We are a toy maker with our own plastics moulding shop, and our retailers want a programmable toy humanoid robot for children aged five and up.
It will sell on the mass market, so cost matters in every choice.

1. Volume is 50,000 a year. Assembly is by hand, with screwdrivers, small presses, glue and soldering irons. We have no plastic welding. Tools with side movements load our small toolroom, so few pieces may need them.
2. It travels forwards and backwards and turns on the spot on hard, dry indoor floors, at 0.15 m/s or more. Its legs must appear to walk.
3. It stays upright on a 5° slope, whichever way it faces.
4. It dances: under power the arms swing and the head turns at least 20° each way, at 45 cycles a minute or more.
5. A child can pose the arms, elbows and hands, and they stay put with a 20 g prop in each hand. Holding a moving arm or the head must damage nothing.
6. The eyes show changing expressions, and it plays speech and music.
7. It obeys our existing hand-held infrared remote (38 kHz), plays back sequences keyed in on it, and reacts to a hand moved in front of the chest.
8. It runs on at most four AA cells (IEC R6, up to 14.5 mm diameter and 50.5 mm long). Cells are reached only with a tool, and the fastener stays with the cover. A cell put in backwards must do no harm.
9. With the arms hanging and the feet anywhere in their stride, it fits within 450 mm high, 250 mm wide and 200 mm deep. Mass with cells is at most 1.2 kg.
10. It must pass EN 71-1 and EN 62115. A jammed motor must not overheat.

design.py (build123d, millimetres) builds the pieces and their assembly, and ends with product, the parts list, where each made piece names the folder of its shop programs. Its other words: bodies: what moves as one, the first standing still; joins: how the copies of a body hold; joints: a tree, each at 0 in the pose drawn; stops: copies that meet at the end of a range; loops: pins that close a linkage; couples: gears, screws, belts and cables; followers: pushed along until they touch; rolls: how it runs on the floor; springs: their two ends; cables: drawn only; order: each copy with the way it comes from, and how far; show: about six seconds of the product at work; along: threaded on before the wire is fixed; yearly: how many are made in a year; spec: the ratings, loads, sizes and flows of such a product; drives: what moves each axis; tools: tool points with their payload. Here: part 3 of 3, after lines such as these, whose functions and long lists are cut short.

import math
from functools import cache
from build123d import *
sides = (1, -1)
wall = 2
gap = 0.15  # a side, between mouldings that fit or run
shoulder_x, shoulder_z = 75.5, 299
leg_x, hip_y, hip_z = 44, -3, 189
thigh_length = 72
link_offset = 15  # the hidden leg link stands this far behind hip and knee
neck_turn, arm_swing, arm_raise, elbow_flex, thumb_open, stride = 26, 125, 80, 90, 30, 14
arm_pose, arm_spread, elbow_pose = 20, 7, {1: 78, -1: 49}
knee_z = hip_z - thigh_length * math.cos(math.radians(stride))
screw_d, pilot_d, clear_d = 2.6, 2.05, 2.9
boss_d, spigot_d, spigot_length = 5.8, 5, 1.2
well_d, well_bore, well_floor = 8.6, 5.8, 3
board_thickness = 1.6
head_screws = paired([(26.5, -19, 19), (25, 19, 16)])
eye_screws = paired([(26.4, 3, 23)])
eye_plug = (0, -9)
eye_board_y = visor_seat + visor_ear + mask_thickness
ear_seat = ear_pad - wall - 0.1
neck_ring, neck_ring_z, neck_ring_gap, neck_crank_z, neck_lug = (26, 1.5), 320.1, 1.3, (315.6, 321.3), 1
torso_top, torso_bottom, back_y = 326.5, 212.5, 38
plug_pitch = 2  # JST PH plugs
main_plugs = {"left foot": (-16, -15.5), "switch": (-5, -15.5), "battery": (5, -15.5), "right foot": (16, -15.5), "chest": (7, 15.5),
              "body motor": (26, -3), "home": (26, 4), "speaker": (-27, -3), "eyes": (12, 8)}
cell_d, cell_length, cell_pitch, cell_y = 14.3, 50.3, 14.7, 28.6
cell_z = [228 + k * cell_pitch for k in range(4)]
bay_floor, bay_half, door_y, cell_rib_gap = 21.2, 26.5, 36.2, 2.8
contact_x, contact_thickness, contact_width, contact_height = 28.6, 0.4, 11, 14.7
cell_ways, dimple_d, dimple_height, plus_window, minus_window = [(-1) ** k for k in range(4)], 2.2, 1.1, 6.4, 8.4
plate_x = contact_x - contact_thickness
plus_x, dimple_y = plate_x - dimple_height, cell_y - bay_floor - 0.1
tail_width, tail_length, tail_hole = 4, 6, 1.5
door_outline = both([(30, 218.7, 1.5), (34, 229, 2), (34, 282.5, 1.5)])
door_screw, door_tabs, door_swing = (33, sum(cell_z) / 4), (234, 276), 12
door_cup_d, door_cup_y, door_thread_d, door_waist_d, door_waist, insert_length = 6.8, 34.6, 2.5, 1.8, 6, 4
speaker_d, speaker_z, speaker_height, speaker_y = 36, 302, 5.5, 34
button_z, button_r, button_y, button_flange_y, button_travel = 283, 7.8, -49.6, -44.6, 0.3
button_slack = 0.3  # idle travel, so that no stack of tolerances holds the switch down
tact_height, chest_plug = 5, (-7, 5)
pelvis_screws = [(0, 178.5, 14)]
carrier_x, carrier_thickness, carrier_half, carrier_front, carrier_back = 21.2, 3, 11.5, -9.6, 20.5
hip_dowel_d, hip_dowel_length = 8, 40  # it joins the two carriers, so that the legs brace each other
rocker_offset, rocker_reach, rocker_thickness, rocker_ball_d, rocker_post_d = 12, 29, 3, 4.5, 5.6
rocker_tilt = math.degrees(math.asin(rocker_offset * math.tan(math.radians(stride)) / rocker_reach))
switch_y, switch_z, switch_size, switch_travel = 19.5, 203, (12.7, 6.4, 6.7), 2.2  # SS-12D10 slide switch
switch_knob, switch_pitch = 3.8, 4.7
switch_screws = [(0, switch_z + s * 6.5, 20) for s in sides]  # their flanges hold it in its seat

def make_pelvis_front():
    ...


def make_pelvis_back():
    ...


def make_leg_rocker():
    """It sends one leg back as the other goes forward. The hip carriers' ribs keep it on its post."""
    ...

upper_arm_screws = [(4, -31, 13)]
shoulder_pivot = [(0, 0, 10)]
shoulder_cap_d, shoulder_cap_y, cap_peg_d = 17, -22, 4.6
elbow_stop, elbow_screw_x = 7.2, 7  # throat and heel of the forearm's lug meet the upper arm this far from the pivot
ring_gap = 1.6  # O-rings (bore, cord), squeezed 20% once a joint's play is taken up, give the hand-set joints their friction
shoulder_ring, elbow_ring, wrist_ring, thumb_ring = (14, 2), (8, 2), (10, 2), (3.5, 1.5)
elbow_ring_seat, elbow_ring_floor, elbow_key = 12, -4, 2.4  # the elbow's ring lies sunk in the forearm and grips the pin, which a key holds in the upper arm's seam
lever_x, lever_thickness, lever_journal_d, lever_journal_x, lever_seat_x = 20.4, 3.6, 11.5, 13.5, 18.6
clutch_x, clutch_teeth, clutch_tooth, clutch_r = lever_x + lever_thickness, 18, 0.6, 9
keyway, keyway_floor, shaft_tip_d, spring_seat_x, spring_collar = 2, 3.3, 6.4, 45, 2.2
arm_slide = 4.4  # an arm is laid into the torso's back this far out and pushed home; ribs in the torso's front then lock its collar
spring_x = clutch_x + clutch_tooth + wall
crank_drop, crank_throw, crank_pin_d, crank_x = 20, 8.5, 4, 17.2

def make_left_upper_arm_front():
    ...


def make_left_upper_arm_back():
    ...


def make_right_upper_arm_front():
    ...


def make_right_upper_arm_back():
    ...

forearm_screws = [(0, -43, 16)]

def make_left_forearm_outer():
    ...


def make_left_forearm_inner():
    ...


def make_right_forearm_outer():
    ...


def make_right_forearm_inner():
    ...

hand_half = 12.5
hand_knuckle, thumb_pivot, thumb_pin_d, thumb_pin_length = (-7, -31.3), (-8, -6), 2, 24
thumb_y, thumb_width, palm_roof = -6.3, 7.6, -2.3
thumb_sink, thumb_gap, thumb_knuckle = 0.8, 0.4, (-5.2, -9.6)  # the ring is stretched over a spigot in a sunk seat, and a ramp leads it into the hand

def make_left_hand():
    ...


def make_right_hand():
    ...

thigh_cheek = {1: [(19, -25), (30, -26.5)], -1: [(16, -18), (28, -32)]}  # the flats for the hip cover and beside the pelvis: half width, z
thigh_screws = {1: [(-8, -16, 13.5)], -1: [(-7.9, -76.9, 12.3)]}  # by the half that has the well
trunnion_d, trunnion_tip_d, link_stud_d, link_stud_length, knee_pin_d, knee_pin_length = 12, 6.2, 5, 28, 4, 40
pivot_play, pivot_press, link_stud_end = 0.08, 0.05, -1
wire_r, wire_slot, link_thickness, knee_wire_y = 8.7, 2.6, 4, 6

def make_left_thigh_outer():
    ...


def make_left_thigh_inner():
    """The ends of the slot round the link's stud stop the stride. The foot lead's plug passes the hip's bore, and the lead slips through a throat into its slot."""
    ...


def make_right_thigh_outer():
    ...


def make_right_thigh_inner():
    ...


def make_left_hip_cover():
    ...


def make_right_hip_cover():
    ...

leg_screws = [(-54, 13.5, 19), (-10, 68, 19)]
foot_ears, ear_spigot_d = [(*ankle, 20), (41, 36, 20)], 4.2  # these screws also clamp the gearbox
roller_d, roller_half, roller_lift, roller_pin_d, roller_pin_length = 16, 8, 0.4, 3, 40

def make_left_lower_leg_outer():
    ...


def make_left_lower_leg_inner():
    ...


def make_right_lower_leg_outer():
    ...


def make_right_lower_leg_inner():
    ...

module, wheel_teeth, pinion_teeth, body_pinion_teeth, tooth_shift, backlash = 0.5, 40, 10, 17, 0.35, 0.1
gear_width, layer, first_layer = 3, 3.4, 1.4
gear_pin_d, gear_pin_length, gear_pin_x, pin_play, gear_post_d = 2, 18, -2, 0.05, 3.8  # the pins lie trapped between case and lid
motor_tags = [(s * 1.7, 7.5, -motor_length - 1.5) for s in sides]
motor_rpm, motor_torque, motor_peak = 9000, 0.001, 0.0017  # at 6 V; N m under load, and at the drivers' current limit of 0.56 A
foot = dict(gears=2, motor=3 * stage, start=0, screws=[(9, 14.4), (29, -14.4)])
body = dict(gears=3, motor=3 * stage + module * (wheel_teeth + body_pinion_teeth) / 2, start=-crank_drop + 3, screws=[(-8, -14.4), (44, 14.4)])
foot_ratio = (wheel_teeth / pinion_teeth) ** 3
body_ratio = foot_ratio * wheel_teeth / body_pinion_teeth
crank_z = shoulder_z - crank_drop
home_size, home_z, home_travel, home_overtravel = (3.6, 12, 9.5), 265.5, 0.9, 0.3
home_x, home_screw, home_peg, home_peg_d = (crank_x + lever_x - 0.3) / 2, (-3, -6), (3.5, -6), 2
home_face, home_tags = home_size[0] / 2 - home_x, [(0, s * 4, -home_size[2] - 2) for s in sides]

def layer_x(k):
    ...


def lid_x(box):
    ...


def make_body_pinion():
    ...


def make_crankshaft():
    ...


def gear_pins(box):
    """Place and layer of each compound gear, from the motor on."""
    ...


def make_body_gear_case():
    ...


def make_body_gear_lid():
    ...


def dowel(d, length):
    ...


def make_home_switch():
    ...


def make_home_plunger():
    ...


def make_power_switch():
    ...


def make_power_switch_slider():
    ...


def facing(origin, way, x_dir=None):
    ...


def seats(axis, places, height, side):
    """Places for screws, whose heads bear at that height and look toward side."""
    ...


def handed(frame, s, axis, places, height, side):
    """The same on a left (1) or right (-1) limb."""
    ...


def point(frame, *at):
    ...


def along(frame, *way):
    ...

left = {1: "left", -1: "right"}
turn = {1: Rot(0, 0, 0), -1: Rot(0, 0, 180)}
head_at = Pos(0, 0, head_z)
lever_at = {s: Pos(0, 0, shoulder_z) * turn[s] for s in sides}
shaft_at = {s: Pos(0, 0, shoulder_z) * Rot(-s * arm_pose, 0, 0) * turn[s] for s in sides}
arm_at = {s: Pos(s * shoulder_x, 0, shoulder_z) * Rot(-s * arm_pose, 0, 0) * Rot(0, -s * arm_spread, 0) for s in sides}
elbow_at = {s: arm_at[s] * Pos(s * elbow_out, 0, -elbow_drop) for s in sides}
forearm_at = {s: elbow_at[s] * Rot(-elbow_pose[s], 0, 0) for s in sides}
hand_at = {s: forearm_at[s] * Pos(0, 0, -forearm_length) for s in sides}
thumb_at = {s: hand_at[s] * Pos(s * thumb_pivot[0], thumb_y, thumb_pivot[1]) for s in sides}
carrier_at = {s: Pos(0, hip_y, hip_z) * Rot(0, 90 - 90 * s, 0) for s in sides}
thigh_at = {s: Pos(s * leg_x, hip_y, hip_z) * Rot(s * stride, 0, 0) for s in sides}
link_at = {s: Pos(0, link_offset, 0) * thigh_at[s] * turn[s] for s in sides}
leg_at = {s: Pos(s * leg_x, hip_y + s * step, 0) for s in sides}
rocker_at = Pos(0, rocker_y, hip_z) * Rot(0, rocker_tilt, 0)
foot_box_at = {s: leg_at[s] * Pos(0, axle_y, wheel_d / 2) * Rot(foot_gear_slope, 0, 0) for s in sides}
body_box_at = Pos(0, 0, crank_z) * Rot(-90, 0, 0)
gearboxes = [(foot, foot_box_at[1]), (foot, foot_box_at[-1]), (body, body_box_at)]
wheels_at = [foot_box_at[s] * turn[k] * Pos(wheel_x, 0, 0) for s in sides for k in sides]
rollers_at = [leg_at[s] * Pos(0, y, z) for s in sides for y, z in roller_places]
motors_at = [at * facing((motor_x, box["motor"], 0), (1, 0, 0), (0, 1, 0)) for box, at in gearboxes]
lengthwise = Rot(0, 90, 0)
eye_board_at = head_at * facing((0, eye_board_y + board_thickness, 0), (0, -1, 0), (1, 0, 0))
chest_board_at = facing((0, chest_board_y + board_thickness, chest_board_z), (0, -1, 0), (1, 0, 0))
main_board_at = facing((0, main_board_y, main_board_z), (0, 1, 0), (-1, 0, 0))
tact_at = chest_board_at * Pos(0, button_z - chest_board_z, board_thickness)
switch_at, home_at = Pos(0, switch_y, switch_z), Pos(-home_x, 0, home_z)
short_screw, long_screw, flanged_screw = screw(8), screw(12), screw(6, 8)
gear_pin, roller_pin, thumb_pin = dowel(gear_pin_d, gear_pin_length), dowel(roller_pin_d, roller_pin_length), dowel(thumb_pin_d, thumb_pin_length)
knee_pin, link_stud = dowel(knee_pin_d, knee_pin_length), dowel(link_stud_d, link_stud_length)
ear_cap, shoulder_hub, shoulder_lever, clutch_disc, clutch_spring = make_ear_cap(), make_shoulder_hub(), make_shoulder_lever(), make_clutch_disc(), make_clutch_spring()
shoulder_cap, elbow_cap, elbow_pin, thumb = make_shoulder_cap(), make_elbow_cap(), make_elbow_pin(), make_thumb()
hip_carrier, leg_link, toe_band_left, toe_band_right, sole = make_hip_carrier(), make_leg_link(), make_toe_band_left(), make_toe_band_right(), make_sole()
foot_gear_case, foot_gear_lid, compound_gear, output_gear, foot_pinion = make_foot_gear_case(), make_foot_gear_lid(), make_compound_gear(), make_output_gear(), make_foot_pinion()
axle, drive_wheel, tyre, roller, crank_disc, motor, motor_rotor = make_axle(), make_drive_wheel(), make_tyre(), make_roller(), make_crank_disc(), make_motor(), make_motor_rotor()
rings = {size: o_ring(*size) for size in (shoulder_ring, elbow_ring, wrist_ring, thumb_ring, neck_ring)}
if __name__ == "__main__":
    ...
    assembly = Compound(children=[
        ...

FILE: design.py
        *[head_at * at * short_screw for at in seats("y", head_screws, well_floor, 1)],  # Head screw
        *[head_at * at * long_screw for at in seats("y", eye_screws, eye_board_y + board_thickness, 1)],  # Eye screw
        *[head_at * facing((s * ear_seat, 0, 0), (-s, 0, 0)) * flanged_screw for s in sides],  # Ear screw
        *[lever_at[s] * shoulder_lever for s in sides],  # Shoulder lever
        *[shaft_at[s] * clutch_disc for s in sides],  # Clutch disc
        *[shaft_at[s] * Pos(spring_x, 0, 0) * lengthwise * clutch_spring for s in sides],  # Clutch spring
        *[shaft_at[s] * Pos(shoulder_x, 0, 0) * shoulder_hub for s in sides],  # Shoulder hub
        *[shaft_at[s] * facing((lever_seat_x, 0, 0), (-1, 0, 0)) * flanged_screw for s in sides],  # Shoulder screw
        arm_at[1] * make_left_upper_arm_front(),  # Left upper arm front-1
        arm_at[1] * make_left_upper_arm_back(),  # Left upper arm back-1
        arm_at[-1] * make_right_upper_arm_front(),  # Right upper arm front-1
        arm_at[-1] * make_right_upper_arm_back(),  # Right upper arm back-1
        *[arm_at[s] * Pos(0, shoulder_cap_y, 0) * shoulder_cap for s in sides],  # Shoulder cap
        *[arm_at[s] * facing((0, 1 + ring_gap / 2, 0), (0, 1, 0)) * rings[shoulder_ring] for s in sides],  # Shoulder friction ring
        *[at * short_screw for s in sides for at in handed(arm_at[s], s, "y", shoulder_pivot + upper_arm_screws, well_floor, 1)],  # Upper arm screw
        *[elbow_at[s] * turn[s] * elbow_cap for s in sides],  # Elbow cap
        *[elbow_at[s] * turn[s] * elbow_pin for s in sides],  # Elbow pin
        *[at * short_screw for s in sides for at in handed(elbow_at[s], s, "x", [(0, 0)], elbow_screw_x + spigot_length - well_floor, -1)],  # Elbow screw
        *[forearm_at[s] * facing((s * (elbow_ring_floor - elbow_ring[1] / 2), 0, 0), (1, 0, 0)) * rings[elbow_ring] for s in sides],  # Elbow friction ring
        forearm_at[1] * make_left_forearm_outer(),  # Left forearm outer-1
        forearm_at[1] * make_left_forearm_inner(),  # Left forearm inner-1
        forearm_at[-1] * make_right_forearm_outer(),  # Right forearm outer-1
        forearm_at[-1] * make_right_forearm_inner(),  # Right forearm inner-1
        *[at * short_screw for s in sides for at in handed(forearm_at[s], s, "x", forearm_screws, -well_floor, -1)],  # Forearm screw
        hand_at[1] * make_left_hand(),  # Left hand-1
        hand_at[-1] * make_right_hand(),  # Right hand-1
        *[hand_at[s] * Pos(0, 0, wall + 0.05 + ring_gap / 2) * rings[wrist_ring] for s in sides],  # Wrist friction ring
        *[thumb_at[s] * turn[s] * thumb for s in sides],  # Thumb
        *[thumb_at[s] * facing((0, (thumb_width - thumb_sink + thumb_gap - gap) / 2, 0), (0, 1, 0)) * rings[thumb_ring] for s in sides],  # Thumb friction ring
        *[hand_at[s] * facing((s * thumb_pivot[0], hand_half + 0.2 - thumb_pin_length, thumb_pivot[1]), (0, 1, 0)) * thumb_pin for s in sides],  # Thumb pin
        Location() * make_pelvis_front(),  # Pelvis front-1
        Location() * make_pelvis_back(),  # Pelvis back-1
        *[at * short_screw for at in seats("y", pelvis_screws, well_floor, 1)],  # Pelvis screw
        switch_at * make_power_switch(),  # Power switch-1
        switch_at * Pos(switch_travel / 2, 0, 0) * make_power_switch_slider(),  # Power switch slider-1
        *[at * flanged_screw for at in seats("y", switch_screws, switch_y - switch_size[1], -1)],  # Switch screw
        rocker_at * make_leg_rocker(),  # Leg rocker-1
        Pos(-hip_dowel_length / 2, hip_y, hip_z) * lengthwise * dowel(hip_dowel_d, hip_dowel_length),  # Hip dowel-1
        *[carrier_at[s] * hip_carrier for s in sides],  # Hip carrier
        *[at * flanged_screw for s in sides for at in handed(thigh_at[s], s, "x", [(0, 0)], thigh_cheek[1][0][0] + gap, 1)],  # Hip screw
        thigh_at[1] * make_left_thigh_outer(),  # Left thigh outer-1
        thigh_at[1] * make_left_thigh_inner(),  # Left thigh inner-1
        thigh_at[-1] * make_right_thigh_outer(),  # Right thigh outer-1
        thigh_at[-1] * make_right_thigh_inner(),  # Right thigh inner-1
        thigh_at[1] * Pos(thigh_cheek[1][0][0], 0, 0) * make_left_hip_cover(),  # Left hip cover-1
        thigh_at[-1] * Pos(-thigh_cheek[1][0][0], 0, 0) * make_right_hip_cover(),  # Right hip cover-1
        *[at * short_screw for s in sides for k in sides for at in handed(thigh_at[s], s, "x", thigh_screws[k], k * well_floor, k)],  # Thigh screw
        *[link_at[s] * leg_link for s in sides],  # Leg link
        *[link_at[s] * Pos(link_stud_end - link_stud_length, 0, 0) * lengthwise * link_stud for s in sides],  # Link stud
        *[leg_at[s] * Pos(-knee_pin_length / 2, link_offset, knee_z) * lengthwise * knee_pin for s in sides],  # Link pin
        *[leg_at[s] * Pos(-knee_pin_length / 2, 0, knee_z) * lengthwise * knee_pin for s in sides],  # Knee pin
        leg_at[1] * make_left_lower_leg_outer(),  # Left lower leg outer-1
        leg_at[1] * make_left_lower_leg_inner(),  # Left lower leg inner-1
        leg_at[-1] * make_right_lower_leg_outer(),  # Right lower leg outer-1
        leg_at[-1] * make_right_lower_leg_inner(),  # Right lower leg inner-1
        *[at * short_screw for s in sides for at in handed(leg_at[s], s, "x", leg_screws + foot_ears, -well_floor, -1)],  # Leg screw
        *[leg_at[s] * toe_band_left for s in sides],  # Toe band left
        *[leg_at[s] * toe_band_right for s in sides],  # Toe band right
        *[leg_at[s] * sole for s in sides],  # Sole
        *[at * roller for at in rollers_at],  # Roller
        *[at * Pos(-roller_pin_length / 2, 0, 0) * lengthwise * roller_pin for at in rollers_at],  # Roller pin
        *[foot_box_at[s] * foot_gear_case for s in sides],  # Foot gear case
        *[foot_box_at[s] * foot_gear_lid for s in sides],  # Foot gear lid
        *[foot_box_at[s] * lengthwise * axle for s in sides],  # Axle
        *[at * drive_wheel for at in wheels_at],  # Drive wheel
        *[at * tyre for at in wheels_at],  # Tyre
        *[foot_box_at[s] * Pos(first_layer, foot["motor"], 0) * foot_pinion for s in sides],  # Foot pinion
        body_box_at * make_body_gear_case(),  # Body gear case-1
        body_box_at * make_body_gear_lid(),  # Body gear lid-1
        body_box_at * Pos(first_layer, body["motor"], 0) * make_body_pinion(),  # Body pinion-1
        body_box_at * lengthwise * make_crankshaft(),  # Crankshaft-1
        *[Pos(0, 0, crank_z) * Rot(0, 90 - 90 * s, 0) * crank_disc for s in sides],  # Crank disc
        home_at * make_home_switch(),  # Home switch-1
        home_at * make_home_plunger(),  # Home switch plunger-1
        home_at * seats("x", [home_screw], -home_size[0] / 2, -1)[0] * short_screw,  # Home switch screw-1
        *[at * Pos(layer_x(k), p[0], 0) * compound_gear for box, at in gearboxes for p, k in gear_pins(box)],  # Compound gear
        *[at * Pos(gear_pin_x, p[0], 0) * lengthwise * gear_pin for box, at in gearboxes for p, _ in gear_pins(box)],  # Gear pin
        *[at * Pos(layer_x(box["gears"]), 0, 0) * output_gear for box, at in gearboxes],  # Output gear
        *[at * seat * short_screw for box, at in gearboxes for seat in seats("x", box["screws"], lid_x(box) + wall, 1)],  # Gear lid screw
        *[at * motor for at in motors_at],  # Motor
        *[at * motor_rotor for at in motors_at],  # Motor rotor
    ])


# ---------------------------------------------------------------- the product
def copies(name, *numbers):
    return [f"{name}-{n}" for n in numbers]


def made(names, material, finish):
    return {name: {"folder": name.lower().replace(" ", "_"), "material": material, "finish": finish} for name in names}


def bought(names, what, **more):
    return {name: {"bought": what, **more} for name in names}


def put(names, way=None, travel=30, **more):
    return {"put": [names] if isinstance(names, str) else names, **({"from": way, "travel": travel} if way else {}), **more}


def hinge(name, on, moves, at, axis, limits=None, **more):
    return {"name": name, "type": "hinge", "on": on, "moves": moves, "at": at, "axis": axis, **({"range": limits} if limits else {}), **more}


X, Y, Z, BACK_X, BACK_Y = [1, 0, 0], [0, 1, 0], [0, 0, 1], [-1, 0, 0], [0, -1, 0]
black, grey, red, white = "#19191b plastic", "#96988c plastic", "#c0281e plastic", "#eeeae0 plastic"
limb_shells = [f"{hand} {shell}" for hand in ("Left", "Right") for shell in ("upper arm front", "upper arm back", "forearm outer", "forearm inner", "hand", "thigh outer", "thigh inner", "lower leg outer", "lower leg inner")]
motor_name = "130-size brushed DC motor 6 V, 9000 rpm at 1 mN m, with 100 nF suppressor across its tags"
home_name = "detector switch with domed plunger and return spring, 12 V 0.1 A, 1.2 mm travel"
pieces = {
    **made(["Torso front", "Torso back", "Chest panel", "Power button", "Battery door", "Head front", "Head back", "Eye mask", "Ear cap", "Neck post", "Pelvis front", "Pelvis back", "Elbow pin",
            "Thumb", "Sole", *limb_shells], "ABS", black),
    **made(["Chest surround", "Left hip cover", "Right hip cover"], "ABS", grey),
    **made(["Shoulder cap", "Elbow cap"], "ABS", red),
    **made(["Toe band left", "Toe band right"], "ABS", "#c8cacc paint"),
    **made(["Visor"], "PC", "#101012 clear"),  # smoked
    **made(["Speaker clamp"], "ABS", white),
    **made(["Compound gear", "Output gear", "Foot pinion", "Body pinion", "Crank disc", "Clutch disc", "Neck crank", "Leg link", "Drive wheel"], "acetal (POM)", white),
    **made(["Shoulder hub", "Roller"], "acetal (POM)", black),
    **made(["Hip carrier", "Leg rocker"], "PA6-GF30", black),
    **made(["Foot gear case", "Foot gear lid", "Body gear case", "Body gear lid", "Shoulder lever"], "PA6", white),
    **made(["Tyre"], "TPE", "black rubber"),
    **made(["Axle", "Crankshaft"], "mild steel S235", "zinc steel"),
    **made(["Clutch spring"], "spring steel", "steel"),
    **made(["Bridge contact", "End contact"], "steel DC01", "nickel"),
    **made(["Cell spring"], "spring steel", "nickel"),
    **made(["Main board"], "FR4", "green"),
    **made(["Chest board", "Eye board"], "FR4", "black"),
    **bought([f"{name} screw" for name in ("Torso", "Chest", "Chest board", "Main board", "Speaker", "Home switch", "Head", "Upper arm", "Elbow", "Forearm", "Pelvis", "Thigh", "Leg", "Gear lid")], "TAPPING 2.6x8"),
    **bought(["Waist screw", "Eye screw"], "TAPPING 2.6x12"),
    **bought(["Ear screw", "Shoulder screw", "Gearbox screw", "Hip screw", "Switch screw"], "flange head thread-forming screw 2.6 x 6, cross recess", material="steel", finish="zinc steel", grams=0.6,
             threads=[{"male": True, "d": screw_d, "pitch": -1.17, "from": [0, 0, 0], "to": [0, 0, -6]}]),
    **bought(["Gear pin"], f"ISO2338 {gear_pin_d}x{gear_pin_length}"),
    **bought(["Door screw"], f"captive pan head screw M{door_thread_d} x {door_waist + insert_length}, waisted shank, cross recess", material="steel", finish="zinc steel", grams=0.5,
             threads=[{"male": True, "d": door_thread_d, "pitch": 0.45, "from": [0, 0, -door_waist], "to": [0, 0, -door_waist - insert_length]}]),
    **bought(["Door insert"], f"INSERT M{door_thread_d}x{insert_length}"),

    **bought(["Knee pin", "Link pin"], f"ISO2338 {knee_pin_d}x{knee_pin_length}"),
    **bought(["Link stud"], f"ISO2338 {link_stud_d}x{link_stud_length}"),
    **bought(["Hip dowel"], f"ISO2338 {hip_dowel_d}x{hip_dowel_length}"),
    **bought(["Roller pin"], f"ISO2338 {roller_pin_d}x{roller_pin_length}"),
    **bought(["Thumb pin"], f"grooved pin ISO 8745, {thumb_pin_d} x {thumb_pin_length}", material="steel", finish="zinc steel", grams=0.6),
    **{f"{name} friction ring": {"bought": f"ORING {bore}x{cord}"}
       for name, (bore, cord) in (("Shoulder", shoulder_ring), ("Elbow", elbow_ring), ("Wrist", wrist_ring), ("Thumb", thumb_ring), ("Neck", neck_ring))},
    **bought(["Cell"], "CELL AA", grams=23),
    **bought(["Motor"], motor_name, material="steel", finish="zinc steel", grams=16),
    **bought(["Motor rotor"], motor_name, material="steel", finish="steel", grams=0.8),
    **bought(["Speaker"], "loudspeaker 36 mm, 8 ohm 0.5 W", material="steel", finish="zinc steel", grams=9),
    **bought(["Tactile switch", "Tactile switch plunger"], "tactile switch 6 x 6 x 5, 12 V 50 mA, with return dome", material="PA6", finish=black, grams=0.15),
    **bought(["Home switch"], home_name, material="PA6", finish=black, grams=0.47),
    **bought(["Home switch plunger"], home_name, material="PA6", finish=black, grams=0.03),
    **bought(["Power switch", "Power switch slider"], "slide switch SS-12D10 with detent, 2 A", material="PA6", finish=black, grams=0.7),
}
bodies, joints, joins, stops, loops, couples, followers, springs, drives, tools, order = {"left lower leg": []}, [], [], [], [], [], [], [], [], [], []


def add_gearbox(n, name, on, case, output, riders):
    """Bodies, joints, gear pairs and order of assembly of gearbox n. riders turn with its output gear: the shaft, and what is pressed on its +x and -x ends."""
    box, at = gearboxes[n - 1]
    first, pinion = 2 * n - 1, "Body pinion-1" if box is body else f"Foot pinion-{n}"
    gears, pins = (copies(piece, *range(first, first + box["gears"])) for piece in ("Compound gear", "Gear pin"))
    lid, screws = case.replace("case", "lid"), copies("Gear lid screw", first, first + 1)
    bodies[on] += [case, lid, f"Motor-{n}", *pins, *screws]
    bodies[output] = [f"Output gear-{n}", *riders]
    joints.append(hinge(output, on, output, point(at, 0, 0, 0), X))
    train = [(output, f"Output gear-{n}")]
    for (p, k), gear in list(zip(gear_pins(box), gears))[::-1]:
        train.append((f"{name} gear {k + 1}", gear))
        bodies[train[-1][0]] = [gear]
        joints.append(hinge(train[-1][0], on, train[-1][0], point(at, layer_x(k), p[0], 0), X))
    train.append((f"{name} motor", pinion))
    bodies[f"{name} motor"] = [f"Motor rotor-{n}", pinion]
    joints.append(hinge(f"{name} motor", on, f"{name} motor", point(at, 0, box["motor"], 0), X))
    for (slow, wheel), (fast, small) in zip(train, train[1:]):
        couples.append({"follows": fast, "drive": slow, "ratio": -wheel_teeth / (body_pinion_teeth if small == "Body pinion-1" else pinion_teeth), "between": [small, wheel]})
    ratio, efficiency = (body_ratio, 0.66) if box is body else (foot_ratio, 0.7)
    drives.append({"joint": output, "by": [f"Motor-{n}", f"Motor rotor-{n}"], "rated": round(motor_torque * ratio * efficiency, 3), "peak": round(motor_peak * ratio * efficiency, 3), "speed": round(motor_rpm * 6 / ratio)})
    joins.extend([[pinion, f"Motor rotor-{n}", "press"], [riders[1], riders[0], "press"], [riders[2], riders[0], "press"]])
    # It is stacked on the lower wheel or disc, so that the last press goes through the shaft alone.
    return [put(riders[2]), put(riders[0], X), put(case, X, 60), put(pins, X), put([f"Motor-{n}", f"Motor rotor-{n}"], X, 45), put(pinion, X), *(put(gear, X) for gear in gears),
            put(f"Output gear-{n}", X), put(lid, X), put(screws, X), put(riders[1], X)]


def add_leg(s, n):
    side, Side, out, inward = left[s], left[s].title(), [s, 0, 0], [-s, 0, 0]
    thigh, link, leg, two = f"{side} thigh", f"{side} link", f"{side} lower leg", (2 * n - 1, 2 * n)
    outer, inner, cover, carrier = f"{Side} lower leg outer-1", f"{Side} lower leg inner-1", f"{Side} hip cover-1", f"Hip carrier-{n}"
    leg_screw, swing = copies("Leg screw", *range(4 * n - 3, 4 * n + 1)), sorted((0, -2 * s * stride))
    bodies[thigh] = [f"{Side} thigh outer-1", f"{Side} thigh inner-1", cover, *copies("Thigh screw", *two)]
    bodies[link], pins = [f"Leg link-{n}", f"Link stud-{n}"], [f"Knee pin-{n}", f"Link pin-{n}"]
    bodies[leg] = [outer, inner, *pins, f"Sole-{n}", f"Toe band left-{n}", f"Toe band right-{n}", *copies("Roller pin", *two), *leg_screw]
    hip, knee = point(thigh_at[s], 0, 0, 0), point(leg_at[s], 0, 0, knee_z)
    joints.extend([hinge("left knee", leg, thigh, knee, BACK_X), hinge("left hip", thigh, "torso", hip, BACK_X, swing)] if s > 0 else
                  [hinge("right hip", "torso", thigh, hip, X, swing), hinge("right knee", thigh, leg, knee, X)])
    joints.append(hinge(link, "torso", link, point(link_at[s], 0, 0, 0), X))
    creep = (s * rocker_reach * (1 - math.cos(math.radians(rocker_tilt))), rocker_offset * (1 / math.cos(math.radians(stride)) - 1), 0)
    loops.extend([{"between": [link, leg], "at": point(leg_at[s], 0, link_offset, knee_z), "axis": X},
                  {"type": "slot", "between": [thigh, "rocker"], "at": point(rocker_at, s * rocker_reach, 0, 0), "axis": X, "along": along(thigh_at[s], *Vector(creep).normalized())}])
    stops.extend({"joint": f"{side} hip", "at": end, "between": [f"{Side} thigh inner-1", f"Link stud-{n}"]} for end in swing)
    for k, where in zip(two, ("front", "rear")):
        bodies[f"{side} {where} roller"] = [f"Roller-{k}"]
        joints.append(hinge(f"{side} {where} roller", leg, f"{side} {where} roller", point(rollers_at[k - 1], 0, 0, 0), X))
        joins.append([f"Tyre-{k}", f"Drive wheel-{k}", "press"])
    joins.extend([[f"Link stud-{n}", f"Leg link-{n}", "press"], ["Hip dowel-1", carrier, "press"], *([pin, half, "press"] for pin in pins for half in (outer, inner))])
    bands = (f"Toe band left-{n}", f"Toe band right-{n}")
    joins.extend([[cover, f"{Side} thigh outer-1", "snap"], *([band, half, "glue"] for band, half in zip(bands, (outer, inner)[::s]))])
    steps = add_gearbox(n, f"{side} foot", leg, f"Foot gear case-{n}", f"{side} wheels", [f"Axle-{n}", *copies("Drive wheel", *two), *copies("Tyre", *two)])
    steps += [put(f"Tyre-{k}", way) for k, way in zip(two, (X, BACK_X))]
    order.append({"group": f"{side} foot drive", "steps": steps})
    order.append({"group": link, "steps": [put(f"Leg link-{n}"), put(f"Link stud-{n}", inward)]})
    # The foot drive's lead is laid into the open outer halves of lower leg and thigh.
    order.append({"group": f"{side} leg", "steps": [
        put(outer), put([*pins, *copies("Roller pin", *two)], inward, 50), put(copies("Roller", *two), inward, 50), put(f"{Side} thigh outer-1", inward, 60), put(f"@{link}", inward, 50),
        put(f"@{side} foot drive", inward, 70), put(f"{Side} thigh inner-1", inward, 60), put(f"Thigh screw-{two[1]}", inward, 40), put(f"Sole-{n}", path=[[-s * 1.9, 0, 0], [0, 0, -20]]),
        put(inner, inward, 60), put(leg_screw, inward, 50), put(carrier, inward, 60), put([f"Thigh screw-{two[0]}", f"Hip screw-{n}"], out, 40), put(cover, out), put(bands[0], X, 45), put(bands[1], BACK_X, 45)]})


def add_arm(s, n):
    side, Side, inward, two = left[s], left[s].title(), [-s, 0, 0], (2 * n - 1, 2 * n)
    lever, shoulder, clutch, upper, fore, hand, thumb = (f"{side} {name}" for name in ("lever", "shoulder", "clutch", "upper arm", "forearm", "hand", "thumb"))
    front, back, palm, hub = f"{Side} upper arm front-1", f"{Side} upper arm back-1", f"{Side} hand-1", f"Shoulder hub-{n}"
    outer, inner = f"{Side} forearm outer-1", f"{Side} forearm inner-1"
    bodies[lever], bodies[shoulder], bodies[clutch] = [f"Shoulder lever-{n}"], [hub, f"Shoulder screw-{n}", f"Clutch spring-{n}"], [f"Clutch disc-{n}"]
    bodies[upper] = [front, back, *copies("Upper arm screw", *two), *(f"{piece}-{n}" for piece in ("Shoulder cap", "Shoulder friction ring", "Elbow cap", "Elbow pin", "Elbow screw"))]
    bodies[fore] = [outer, inner, f"Forearm screw-{n}", f"Elbow friction ring-{n}"]
    bodies[hand], bodies[thumb] = [palm, f"Thumb pin-{n}", f"Wrist friction ring-{n}"], [f"Thumb-{n}", f"Thumb friction ring-{n}"]
    flex, at = [-elbow_pose[s], elbow_flex - elbow_pose[s]], point(lever_at[s], lever_x, 0, 0)
    reach = [end - s * arm_pose for end in (-arm_swing, arm_swing)]
    joints.extend([
        hinge(f"{side} swing", "torso", lever, at, BACK_X),
        hinge(shoulder, lever, shoulder, at, BACK_X, reach, holds_by=[f"Clutch disc-{n}", f"Shoulder lever-{n}"]),
        {"name": clutch, "type": "slide", "on": shoulder, "moves": clutch, "at": at, "axis": [s, 0, 0], "range": [0, clutch_tooth + 0.1]},
        hinge(f"{side} arm raise", shoulder, upper, point(arm_at[s], 0, 0, 0), along(arm_at[s], 0, -s, 0), [0, arm_raise], holds_by=[f"Shoulder friction ring-{n}", hub]),
        hinge(f"{side} elbow", upper, fore, point(elbow_at[s], 0, 0, 0), along(elbow_at[s], -1, 0, 0), flex, holds_by=[f"Elbow friction ring-{n}", f"Elbow pin-{n}"]),
        hinge(f"{side} wrist", fore, hand, point(hand_at[s], 0, 0, 0), along(hand_at[s], 0, 0, 1), holds_by=[f"Wrist friction ring-{n}", outer]),
        hinge(thumb, hand, thumb, point(thumb_at[s], 0, 0, 0), along(thumb_at[s], 0, s, 0), [0, thumb_open], holds_by=[f"Thumb friction ring-{n}", palm])])
    for joint, ends, pair in ((f"{side} arm raise", (0, arm_raise), [front, hub]), (thumb, (0, thumb_open), [f"Thumb-{n}", palm])):
        stops.extend({"joint": joint, "at": end, "between": pair} for end in ends)
    stops.extend({"joint": f"{side} elbow", "at": end, "between": [outer, half]} for end, half in zip(flex, (back, front)))
    stops.extend({"joint": shoulder, "at": end, "between": pair} for end, pair in zip(reach, ([back, "Torso back-1"], [front, "Torso front-1"])))
    loops.append({"type": "slot", "between": [lever, "crank"], "at": [s * (lever_x + 2), 0, crank_z + s * crank_throw], "axis": X, "along": Z})
    followers.append({"joint": clutch, "between": [f"Clutch disc-{n}", f"Shoulder lever-{n}"], "toward": -1})
    springs.append({"copy": f"Clutch spring-{n}", "from": [clutch, [s * spring_x, 0, shoulder_z]], "to": [shoulder, [s * spring_seat_x, 0, shoulder_z]]})
    joins.extend([[f"Shoulder cap-{n}", front, "glue"], [f"Thumb pin-{n}", palm, "press"]])
    tools.append({"on": palm, "at": point(hand_at[s], -s * 8, 0, -30), "payload_kg": 0.02})
    ahead, behind, outward, across = along(arm_at[s], 0, -1, 0), along(arm_at[s], 0, 1, 0), along(arm_at[s], s, 0, 0), along(arm_at[s], -s, 0, 0)
    order.append({"group": thumb, "steps": [put(f"Thumb-{n}"), put(f"Thumb friction ring-{n}", along(hand_at[s], 0, 1, 0))]})
    # The wrist's ring is stretched over the hand's flange
    order.append({"group": f"{side} forearm", "steps": [
        put(palm), put(f"@{thumb}", across), put(f"Thumb pin-{n}", along(hand_at[s], 0, 1, 0)), put(f"Wrist friction ring-{n}", in_place="opened"), put(outer, outward), put(inner, across),
        put([f"Forearm screw-{n}", f"Elbow friction ring-{n}"], across)]})
    order.append({"group": f"{side} arm", "steps": [
        put(back), put(f"Shoulder friction ring-{n}", ahead), put(hub, ahead), put(front, ahead, 40),
        put(copies("Upper arm screw", *two), behind), put(f"Shoulder cap-{n}", ahead), put(f"@{side} forearm", along(arm_at[s], 0, 0, -1)), put(f"Elbow pin-{n}", across, 40), put(f"Elbow cap-{n}", outward), put(f"Elbow screw-{n}", across, 45),
        *(put(f"{piece}-{n}", inward, 40) for piece in ("Clutch spring", "Clutch disc", "Shoulder lever", "Shoulder screw"))]})


bodies["head"] = ["Head front-1", "Head back-1", "Visor-1", "Eye mask-1", "Eye board-1", "Neck post-1", "Neck friction ring-1", *copies("Head screw", 1, 2, 3, 4), *(c for piece in ("Eye screw", "Ear cap", "Ear screw") for c in copies(piece, 1, 2))]
bodies["rocker"], bodies["button"], bodies["plunger"], bodies["slider"] = ["Leg rocker-1"], ["Power button-1"], ["Tactile switch plunger-1"], ["Power switch slider-1"]
bodies["neck crank"], bodies["home plunger"] = ["Neck crank-1"], ["Home switch plunger-1"]
bodies["torso"] = [f"{piece}-{n + 1}" for count, names in (
    (1, ["Torso back", "Torso front", "Chest surround", "Chest panel", "Chest board", "Tactile switch", "Main board", "Speaker", "Speaker clamp", "Battery door", "Door screw", "Pelvis front", "Pelvis back",
         "Pelvis screw", "Power switch", "Hip dowel", "Door insert", "Home switch", "Home switch screw"]),
    (2, ["End contact", "Waist screw", "Chest board screw", "Speaker screw", "Hip carrier", "Hip screw", "Switch screw"]), (3, ["Bridge contact", "Gearbox screw"]),
    (4, ["Cell", "Cell spring", "Torso screw", "Main board screw"]), (8, ["Chest screw"])) for piece in names for n in range(count)]
for s, n in zip(sides, (1, 2)):
    add_leg(s, n)
body_steps = add_gearbox(3, "body", "torso", "Body gear case-1", "crank", ["Crankshaft-1", "Crank disc-1", "Crank disc-2"])
for s, n in zip(sides, (1, 2)):
    add_arm(s, n)
joints += [hinge("neck", "torso", "neck crank", [0, 0, torso_top], Z, [-neck_turn, neck_turn]), hinge("rocker", "torso", "rocker", point(rocker_at, 0, 0, 0), Y),
           hinge("neck clutch", "neck crank", "head", [0, 0, neck_ring_z], Z, [-neck_turn, neck_turn], holds_by=["Neck friction ring-1", "Neck crank-1"]),
           {"name": "home plunger", "type": "slide", "on": "torso", "moves": "home plunger", "at": point(home_at, 0, 0, 0), "axis": Z, "range": [-home_overtravel, home_travel]},
           {"name": "button", "type": "slide", "on": "torso", "moves": "button", "at": [0, button_y, button_z], "axis": Y, "range": [0, button_slack + button_travel]},
           {"name": "plunger", "type": "slide", "on": "torso", "moves": "plunger", "at": point(tact_at, 0, 0, 0), "axis": Y, "range": [0, button_travel]},
           {"name": "power switch", "type": "slide", "on": "torso", "moves": "slider", "at": point(switch_at, 0, 0, 0), "axis": BACK_X, "range": [0, switch_travel], "holds_by": ["Power switch slider-1", "Power switch-1"]}]
followers += [{"joint": "neck", "between": ["Neck crank-1", "Shoulder lever-1"], "pushed": True}, {"joint": "plunger", "between": ["Tactile switch plunger-1", "Power button-1"], "toward": -1},
              {"joint": "home plunger", "between": ["Home switch plunger-1", "Crank disc-2"], "toward": 1}]
stops += [{"joint": "button", "at": 0, "between": ["Power button-1", "Chest panel-1"]}, {"joint": "button", "at": button_slack + button_travel, "between": ["Power button-1", "Tactile switch plunger-1"]},
          {"joint": "plunger", "at": button_travel, "between": ["Tactile switch plunger-1", "Tactile switch-1"]},
          *({"joint": "neck clutch", "at": s * neck_turn, "between": ["Neck post-1", "Torso back-1"]} for s in sides),
          *({"joint": "home plunger", "at": end, "between": ["Home switch plunger-1", "Home switch-1"]} for end in (-home_overtravel, home_travel)),
          *({"joint": "power switch", "at": end, "between": ["Power switch slider-1", "Power switch-1"]} for end in (0, switch_travel))]
sprung_contacts = ["End contact-1", "Bridge contact-1", "Bridge contact-3", "Bridge contact-2"]  # at the minus end of each cell
joins += [["Tactile switch-1", "Chest board-1", "solder"], ["Door insert-1", "Torso back-1", "press"], *([contact, "Torso back-1", "press"] for contact in (*sprung_contacts, "End contact-2"))]
for n, (plate, z, way) in enumerate(zip(sprung_contacts, cell_z, cell_ways), 1):
    joins.append([f"Cell spring-{n}", plate, "solder"])
    springs.append({"copy": f"Cell spring-{n}", "from": ["torso", [-way * plate_x, cell_y, z]], "to": ["torso", [way * (plus_x - cell_length), cell_y, z]]})
    order.append({"group": f"contact {n}", "steps": [put(plate), put(f"Cell spring-{n}", [way, 0, 0])]})
order += [
    {"group": "left ear", "steps": [put("Ear cap-1"), put("Ear screw-1", BACK_X)]},
    {"group": "right ear", "steps": [put("Ear cap-2"), put("Ear screw-2", X)]},
    # The neck's ring is stretched over the post's lugs
    {"group": "neck", "steps": [put("Neck post-1"), put("Neck friction ring-1", in_place="opened"), put("Neck crank-1", [0, 0, -1], 20, turn={"at": [0, 0, neck_ring_z], "axis": Z, "angle": 90})]},
    {"group": "head", "steps": [put("Head front-1"), put("Visor-1", Y, 45), put("Eye mask-1", Y), put("Eye board-1", Y), put(copies("Eye screw", 1, 2), Y), put("@left ear", Y), put("@right ear", Y),
                                put("@neck", Y), put("Head back-1", Y, 50), put(copies("Head screw", 1, 2, 3, 4), Y, 50)]},
    # The square shaft clocks the two crank discs, with their pins half a turn apart.
    {"group": "body drive", "steps": [*body_steps, put(["Home switch-1", "Home switch plunger-1"], path=[[-4, 0, 0], [-20, 0, -4]]), put("Home switch screw-1", BACK_X)]},
    {"group": "pelvis back", "steps": [put("Pelvis back-1"), put(["Power switch-1", "Power switch slider-1"], BACK_Y, 40), put(copies("Switch screw", 1, 2), BACK_Y)]},
    {"group": "legs", "steps": [put("@left leg"), put("Hip dowel-1", BACK_X), put("Leg rocker-1", BACK_X), put("@right leg", BACK_X), put("Pelvis front-1", path=[[0, -20, 0], [0, 0, 50]]),
                                put("@pelvis back", Y, 60), put("Pelvis screw-1", Y)]},
    {"group": "chest board", "steps": [put("Chest board-1"), put(["Tactile switch-1", "Tactile switch plunger-1"], BACK_Y)]},
    {"group": "chest panel", "steps": [put("Chest panel-1"), put("Power button-1", Y, 40), put("@chest board", Y), put(copies("Chest board screw", 1, 2), Y)]},
    {"group": "chest", "steps": [put("Torso front-1"), put("Chest surround-1", BACK_Y), put("@chest panel", BACK_Y), put(copies("Chest screw", *range(1, 9)), Y, 45), put("Main board-1", Y, 40),
                                 put(copies("Main board screw", 1, 2, 3, 4), Y, 40)]},
    put("Torso back-1"), put("Door insert-1", Y), *(put(f"@contact {n}", Y) for n in (1, 2, 3, 4)), put("End contact-2", Y),
    put("Speaker-1", BACK_Y, 45), put("Speaker clamp-1", BACK_Y, 40), put(copies("Speaker screw", 1, 2), BACK_Y, 45),
    put("@body drive", BACK_Y, 60), put(copies("Gearbox screw", 1, 2, 3), BACK_Y), put("@head", BACK_Y, 80), *(put(f"@{left[s]} arm", path=[[s * arm_slide, 0, 0], [0, -60, 0], [s * 40, 0, 0]]) for s in sides),
    put("@legs", BACK_Y, 60), put("@chest", BACK_Y, 60), put([*copies("Torso screw", 1, 2, 3, 4), *copies("Waist screw", 1, 2)], Y, 50), put(copies("Cell", 1, 2, 3, 4), Y),
    put("Battery door-1", path=[[1.2, 0, 0], [0, 20, 0]], turn={"at": [-door_outline[1][0], back_y, door_screw[1]], "axis": Z, "angle": door_swing}), put("Door screw-1", Y)]


def lead(d, colour, *points):
    """A cable through points (body, place); at each it heads from the last point toward the next."""
    places = [Vector(p) for _, p in points]
    ways = [((p - places[max(k - 1, 0)]).normalized() if k else Vector()) + ((places[k + 1] - p).normalized() if k + 1 < len(places) else Vector()) for k, p in enumerate(places)]
    return {"d": d, "finish": f"{colour} plastic", "through": [[on, [round(v, 2) for v in p], [round(v, 3) for v in way.normalized()]] for (on, _), p, way in zip(points, places, ways)]}


def run(on, at, *places):
    return [(on, point(at, *p)) for p in places]


def in_torso(*places):
    return run("torso", Location(), *places)


def side_plug(name, pin):
    """Into a plug at the main board's edge."""
    x, y = main_plugs[name]
    return run("torso", main_board_at, *((x + pin * plug_pitch / 2, y + math.copysign(out, y), board_thickness + 2.5) for out in (9, 3)))


def top_plug(on, at, place, pin=0, side=1):
    return run(on, at, *((place[0] + pin * plug_pitch / 2, place[1], board_thickness / 2 + side * height) for height in (9, 4)))


def foot_lead(s, k):
    """It passes beside the hip and knee axes, where the stride moves it least."""
    tag, e = motor_tags[k < 0], 0.7 * k
    return lead(wire_d, wire_colour[k], *run(f"{left[s]} lower leg", motors_at[s < 0], tag, (tag[0], 12, tag[2] + 0.8)),
                *run(f"{left[s]} lower leg", leg_at[s], (-17.5, 13 + e, 51.5), (-7, 10 + e, 66), (0, knee_wire_y + e, 94)),
                *run(f"{left[s]} thigh", thigh_at[s], *((0, knee_wire_y + e, z - thigh_length) for z in (-12, 0)), (0, 1 + e, -22), (0, -5.5 + e, -8.5), (-s * 2, -9 + e, 0), (-s * 7, -5.5 + e, 7), (-s * 15, e, wire_r)),
                *in_torso(*((s * (carrier_x + x), hip_y + e, hip_z + wire_r) for x in (3, -1)), (s * 16 + e, hip_y - 2 + e, 200), (s * 16 + e, -14, 213)), *side_plug(f"{left[s]} foot", -k))


# Rails: 6 V from four AA cells, 1.9 A at most, through the slide switch, a MOSFET against a reversed pack and a 1.5 A resettable fuse; 3.3 V, 0.5 A, from the main board's regulator.
# Cells and switch each have their own plug, as has every other lead.
# Left foot motor: driver U3; right foot and body motors: driver U4; each by a twin lead. They take 0.35 A under load.
# The drivers hold a starting or stalled motor to 0.56 A (1.6 W), and controller U2 reads each shunt and switches a stalled motor off.
# Speaker (0.5 W): amplifier U6, by a twin lead; flash U5 holds four minutes of speech and music.
# Two infrared emitters, the receiver for gestures and remote control, and the chest button: U2, by the six-core chest cable. The hand-held remote control is a product of its own, and is left out.
# 24 eye LEDs: two shift registers on the eye board, by the five-core cable through the neck.
# Home switch: U2, by a twin lead; it marks each turn of the crank, and the wheels' moves are timed. There are no brakes. The slide switch cuts all drives, and the chest button stops a running program.
wire_d, core_d, wire_colour, tail = 1.1, 0.8, {1: "red", -1: "black"}, (contact_thickness / 2 - contact_x, bay_floor + 2.1 - tail_length)
cables = [
    lead(wire_d, "red", *in_torso((*tail, cell_z[3]), (-29, 12, 270), (-33, 10, 258), (-33, 13, 236), (-30.5, 13.5, 223.5), (-22, 13.5, 218.5), (-9, 7, 212), (-4, -3, 209), (-4, -14, 213)), *side_plug("battery", -1)),
    lead(wire_d, "black", *in_torso((*tail, cell_z[0]), (-26, 15.5, 223), (-19, 15.5, 219), (-11, 9, 214.5), (-6, -2, 212), (-6, -14, 214)), *side_plug("battery", 1)),
    *(lead(wire_d, "red", *in_torso((x, 10, switch_z), (x, 6, switch_z + 0.5), (4.5 - k, -2, 206), (5 - k, -14, 213)), *side_plug("switch", k)) for k, x in zip(sides, (0, switch_pitch))),
    *(lead(core_d, "grey", *run("torso", home_at, tag, (-3, tag[1], tag[2] - 1.5)), *in_torso((-26 - k, -7 - k, 254 + 2 * k)), *top_plug("torso", main_board_at, main_plugs["home"], k)) for k, tag in zip(sides, home_tags[::-1])),
    *(foot_lead(s, k) for s in sides for k in sides),
    *(lead(wire_d, wire_colour[k], *run("torso", motors_at[2], motor_tags[k < 0]), *in_torso((-30.5 - 0.7 * k, 6.5, 231 - k), (-29.5 - 0.7 * k, 2, 242), (-26 - k, -7, 249)),
           *top_plug("torso", main_board_at, main_plugs["body motor"], -k)) for k in sides),
    *(lead(wire_d, wire_colour[k], *in_torso((12 + k, speaker_y - 2.9, speaker_z - 6), (13 + k, 26, 293), (22 + k, 17, 287), (31 + k, 11, 276), (32 + k, 1, 263), (29 + k, -8, 253)),
           *top_plug("torso", main_board_at, main_plugs["speaker"], -k)) for k in sides),
    *(lead(core_d, "grey", *top_plug("torso", chest_board_at, chest_plug, k, -1)[::-1], *in_torso((k - 7, -20.5, 295.5), (k - 7, -19, 288)), *side_plug("chest", -k)) for k in range(-5, 6, 2)),
    *(lead(core_d, "black", *top_plug("head", eye_board_at, eye_plug, 2 * k, -1)[::-1], *run("head", head_at, (k, 5, -13), (k, 4, -24)),
           *in_torso((k - 3, 0, 322), (k - 6, -5, 312), (k - 11, -11, 300), (k - 12, -7, 280), (1.5 * k - 12, -7, 268)), *top_plug("torso", main_board_at, main_plugs["eyes"], -2 * k)) for k in range(-2, 3))]
product = {
    "name": "Astro Bot programmable toy humanoid robot",
    "yearly": 50000,
    "pieces": pieces, "bodies": bodies, "joins": joins, "joints": joints, "stops": stops, "loops": loops, "couples": couples, "followers": followers, "springs": springs,
    "drives": drives, "tools": tools, "cables": cables, "order": order,
    "rolls": {"along": BACK_Y, "wheels": [[f"{left[s]} wheels", *copies("Tyre", 2 - s, 3 - s)] for s in sides] + [[f"{left[s]} rear roller", f"Roller-{3 - s}"] for s in sides]},
    "show": [{"light": True, "seconds": 0.5},
             {"move": {"roll": 60, "left hip": -2 * stride, "crank": 180}, "seconds": 1.2},
             {"move": {"roll": 120, "left hip": 0, "crank": 360}, "seconds": 1.2},
             {"move": {"right shoulder": 100, "right elbow": 30, "left arm raise": 60, "left elbow": -50, "left wrist": 90, "right wrist": -90, "left thumb": thumb_open, "right thumb": thumb_open}, "seconds": 1.5},
             {"move": {"roll": 300, "left hip": -stride, "crank": 720}, "seconds": 2}],
    "spec": {"grams": 980, "volts": 6, "watts": 5, "use": "toy"},
}
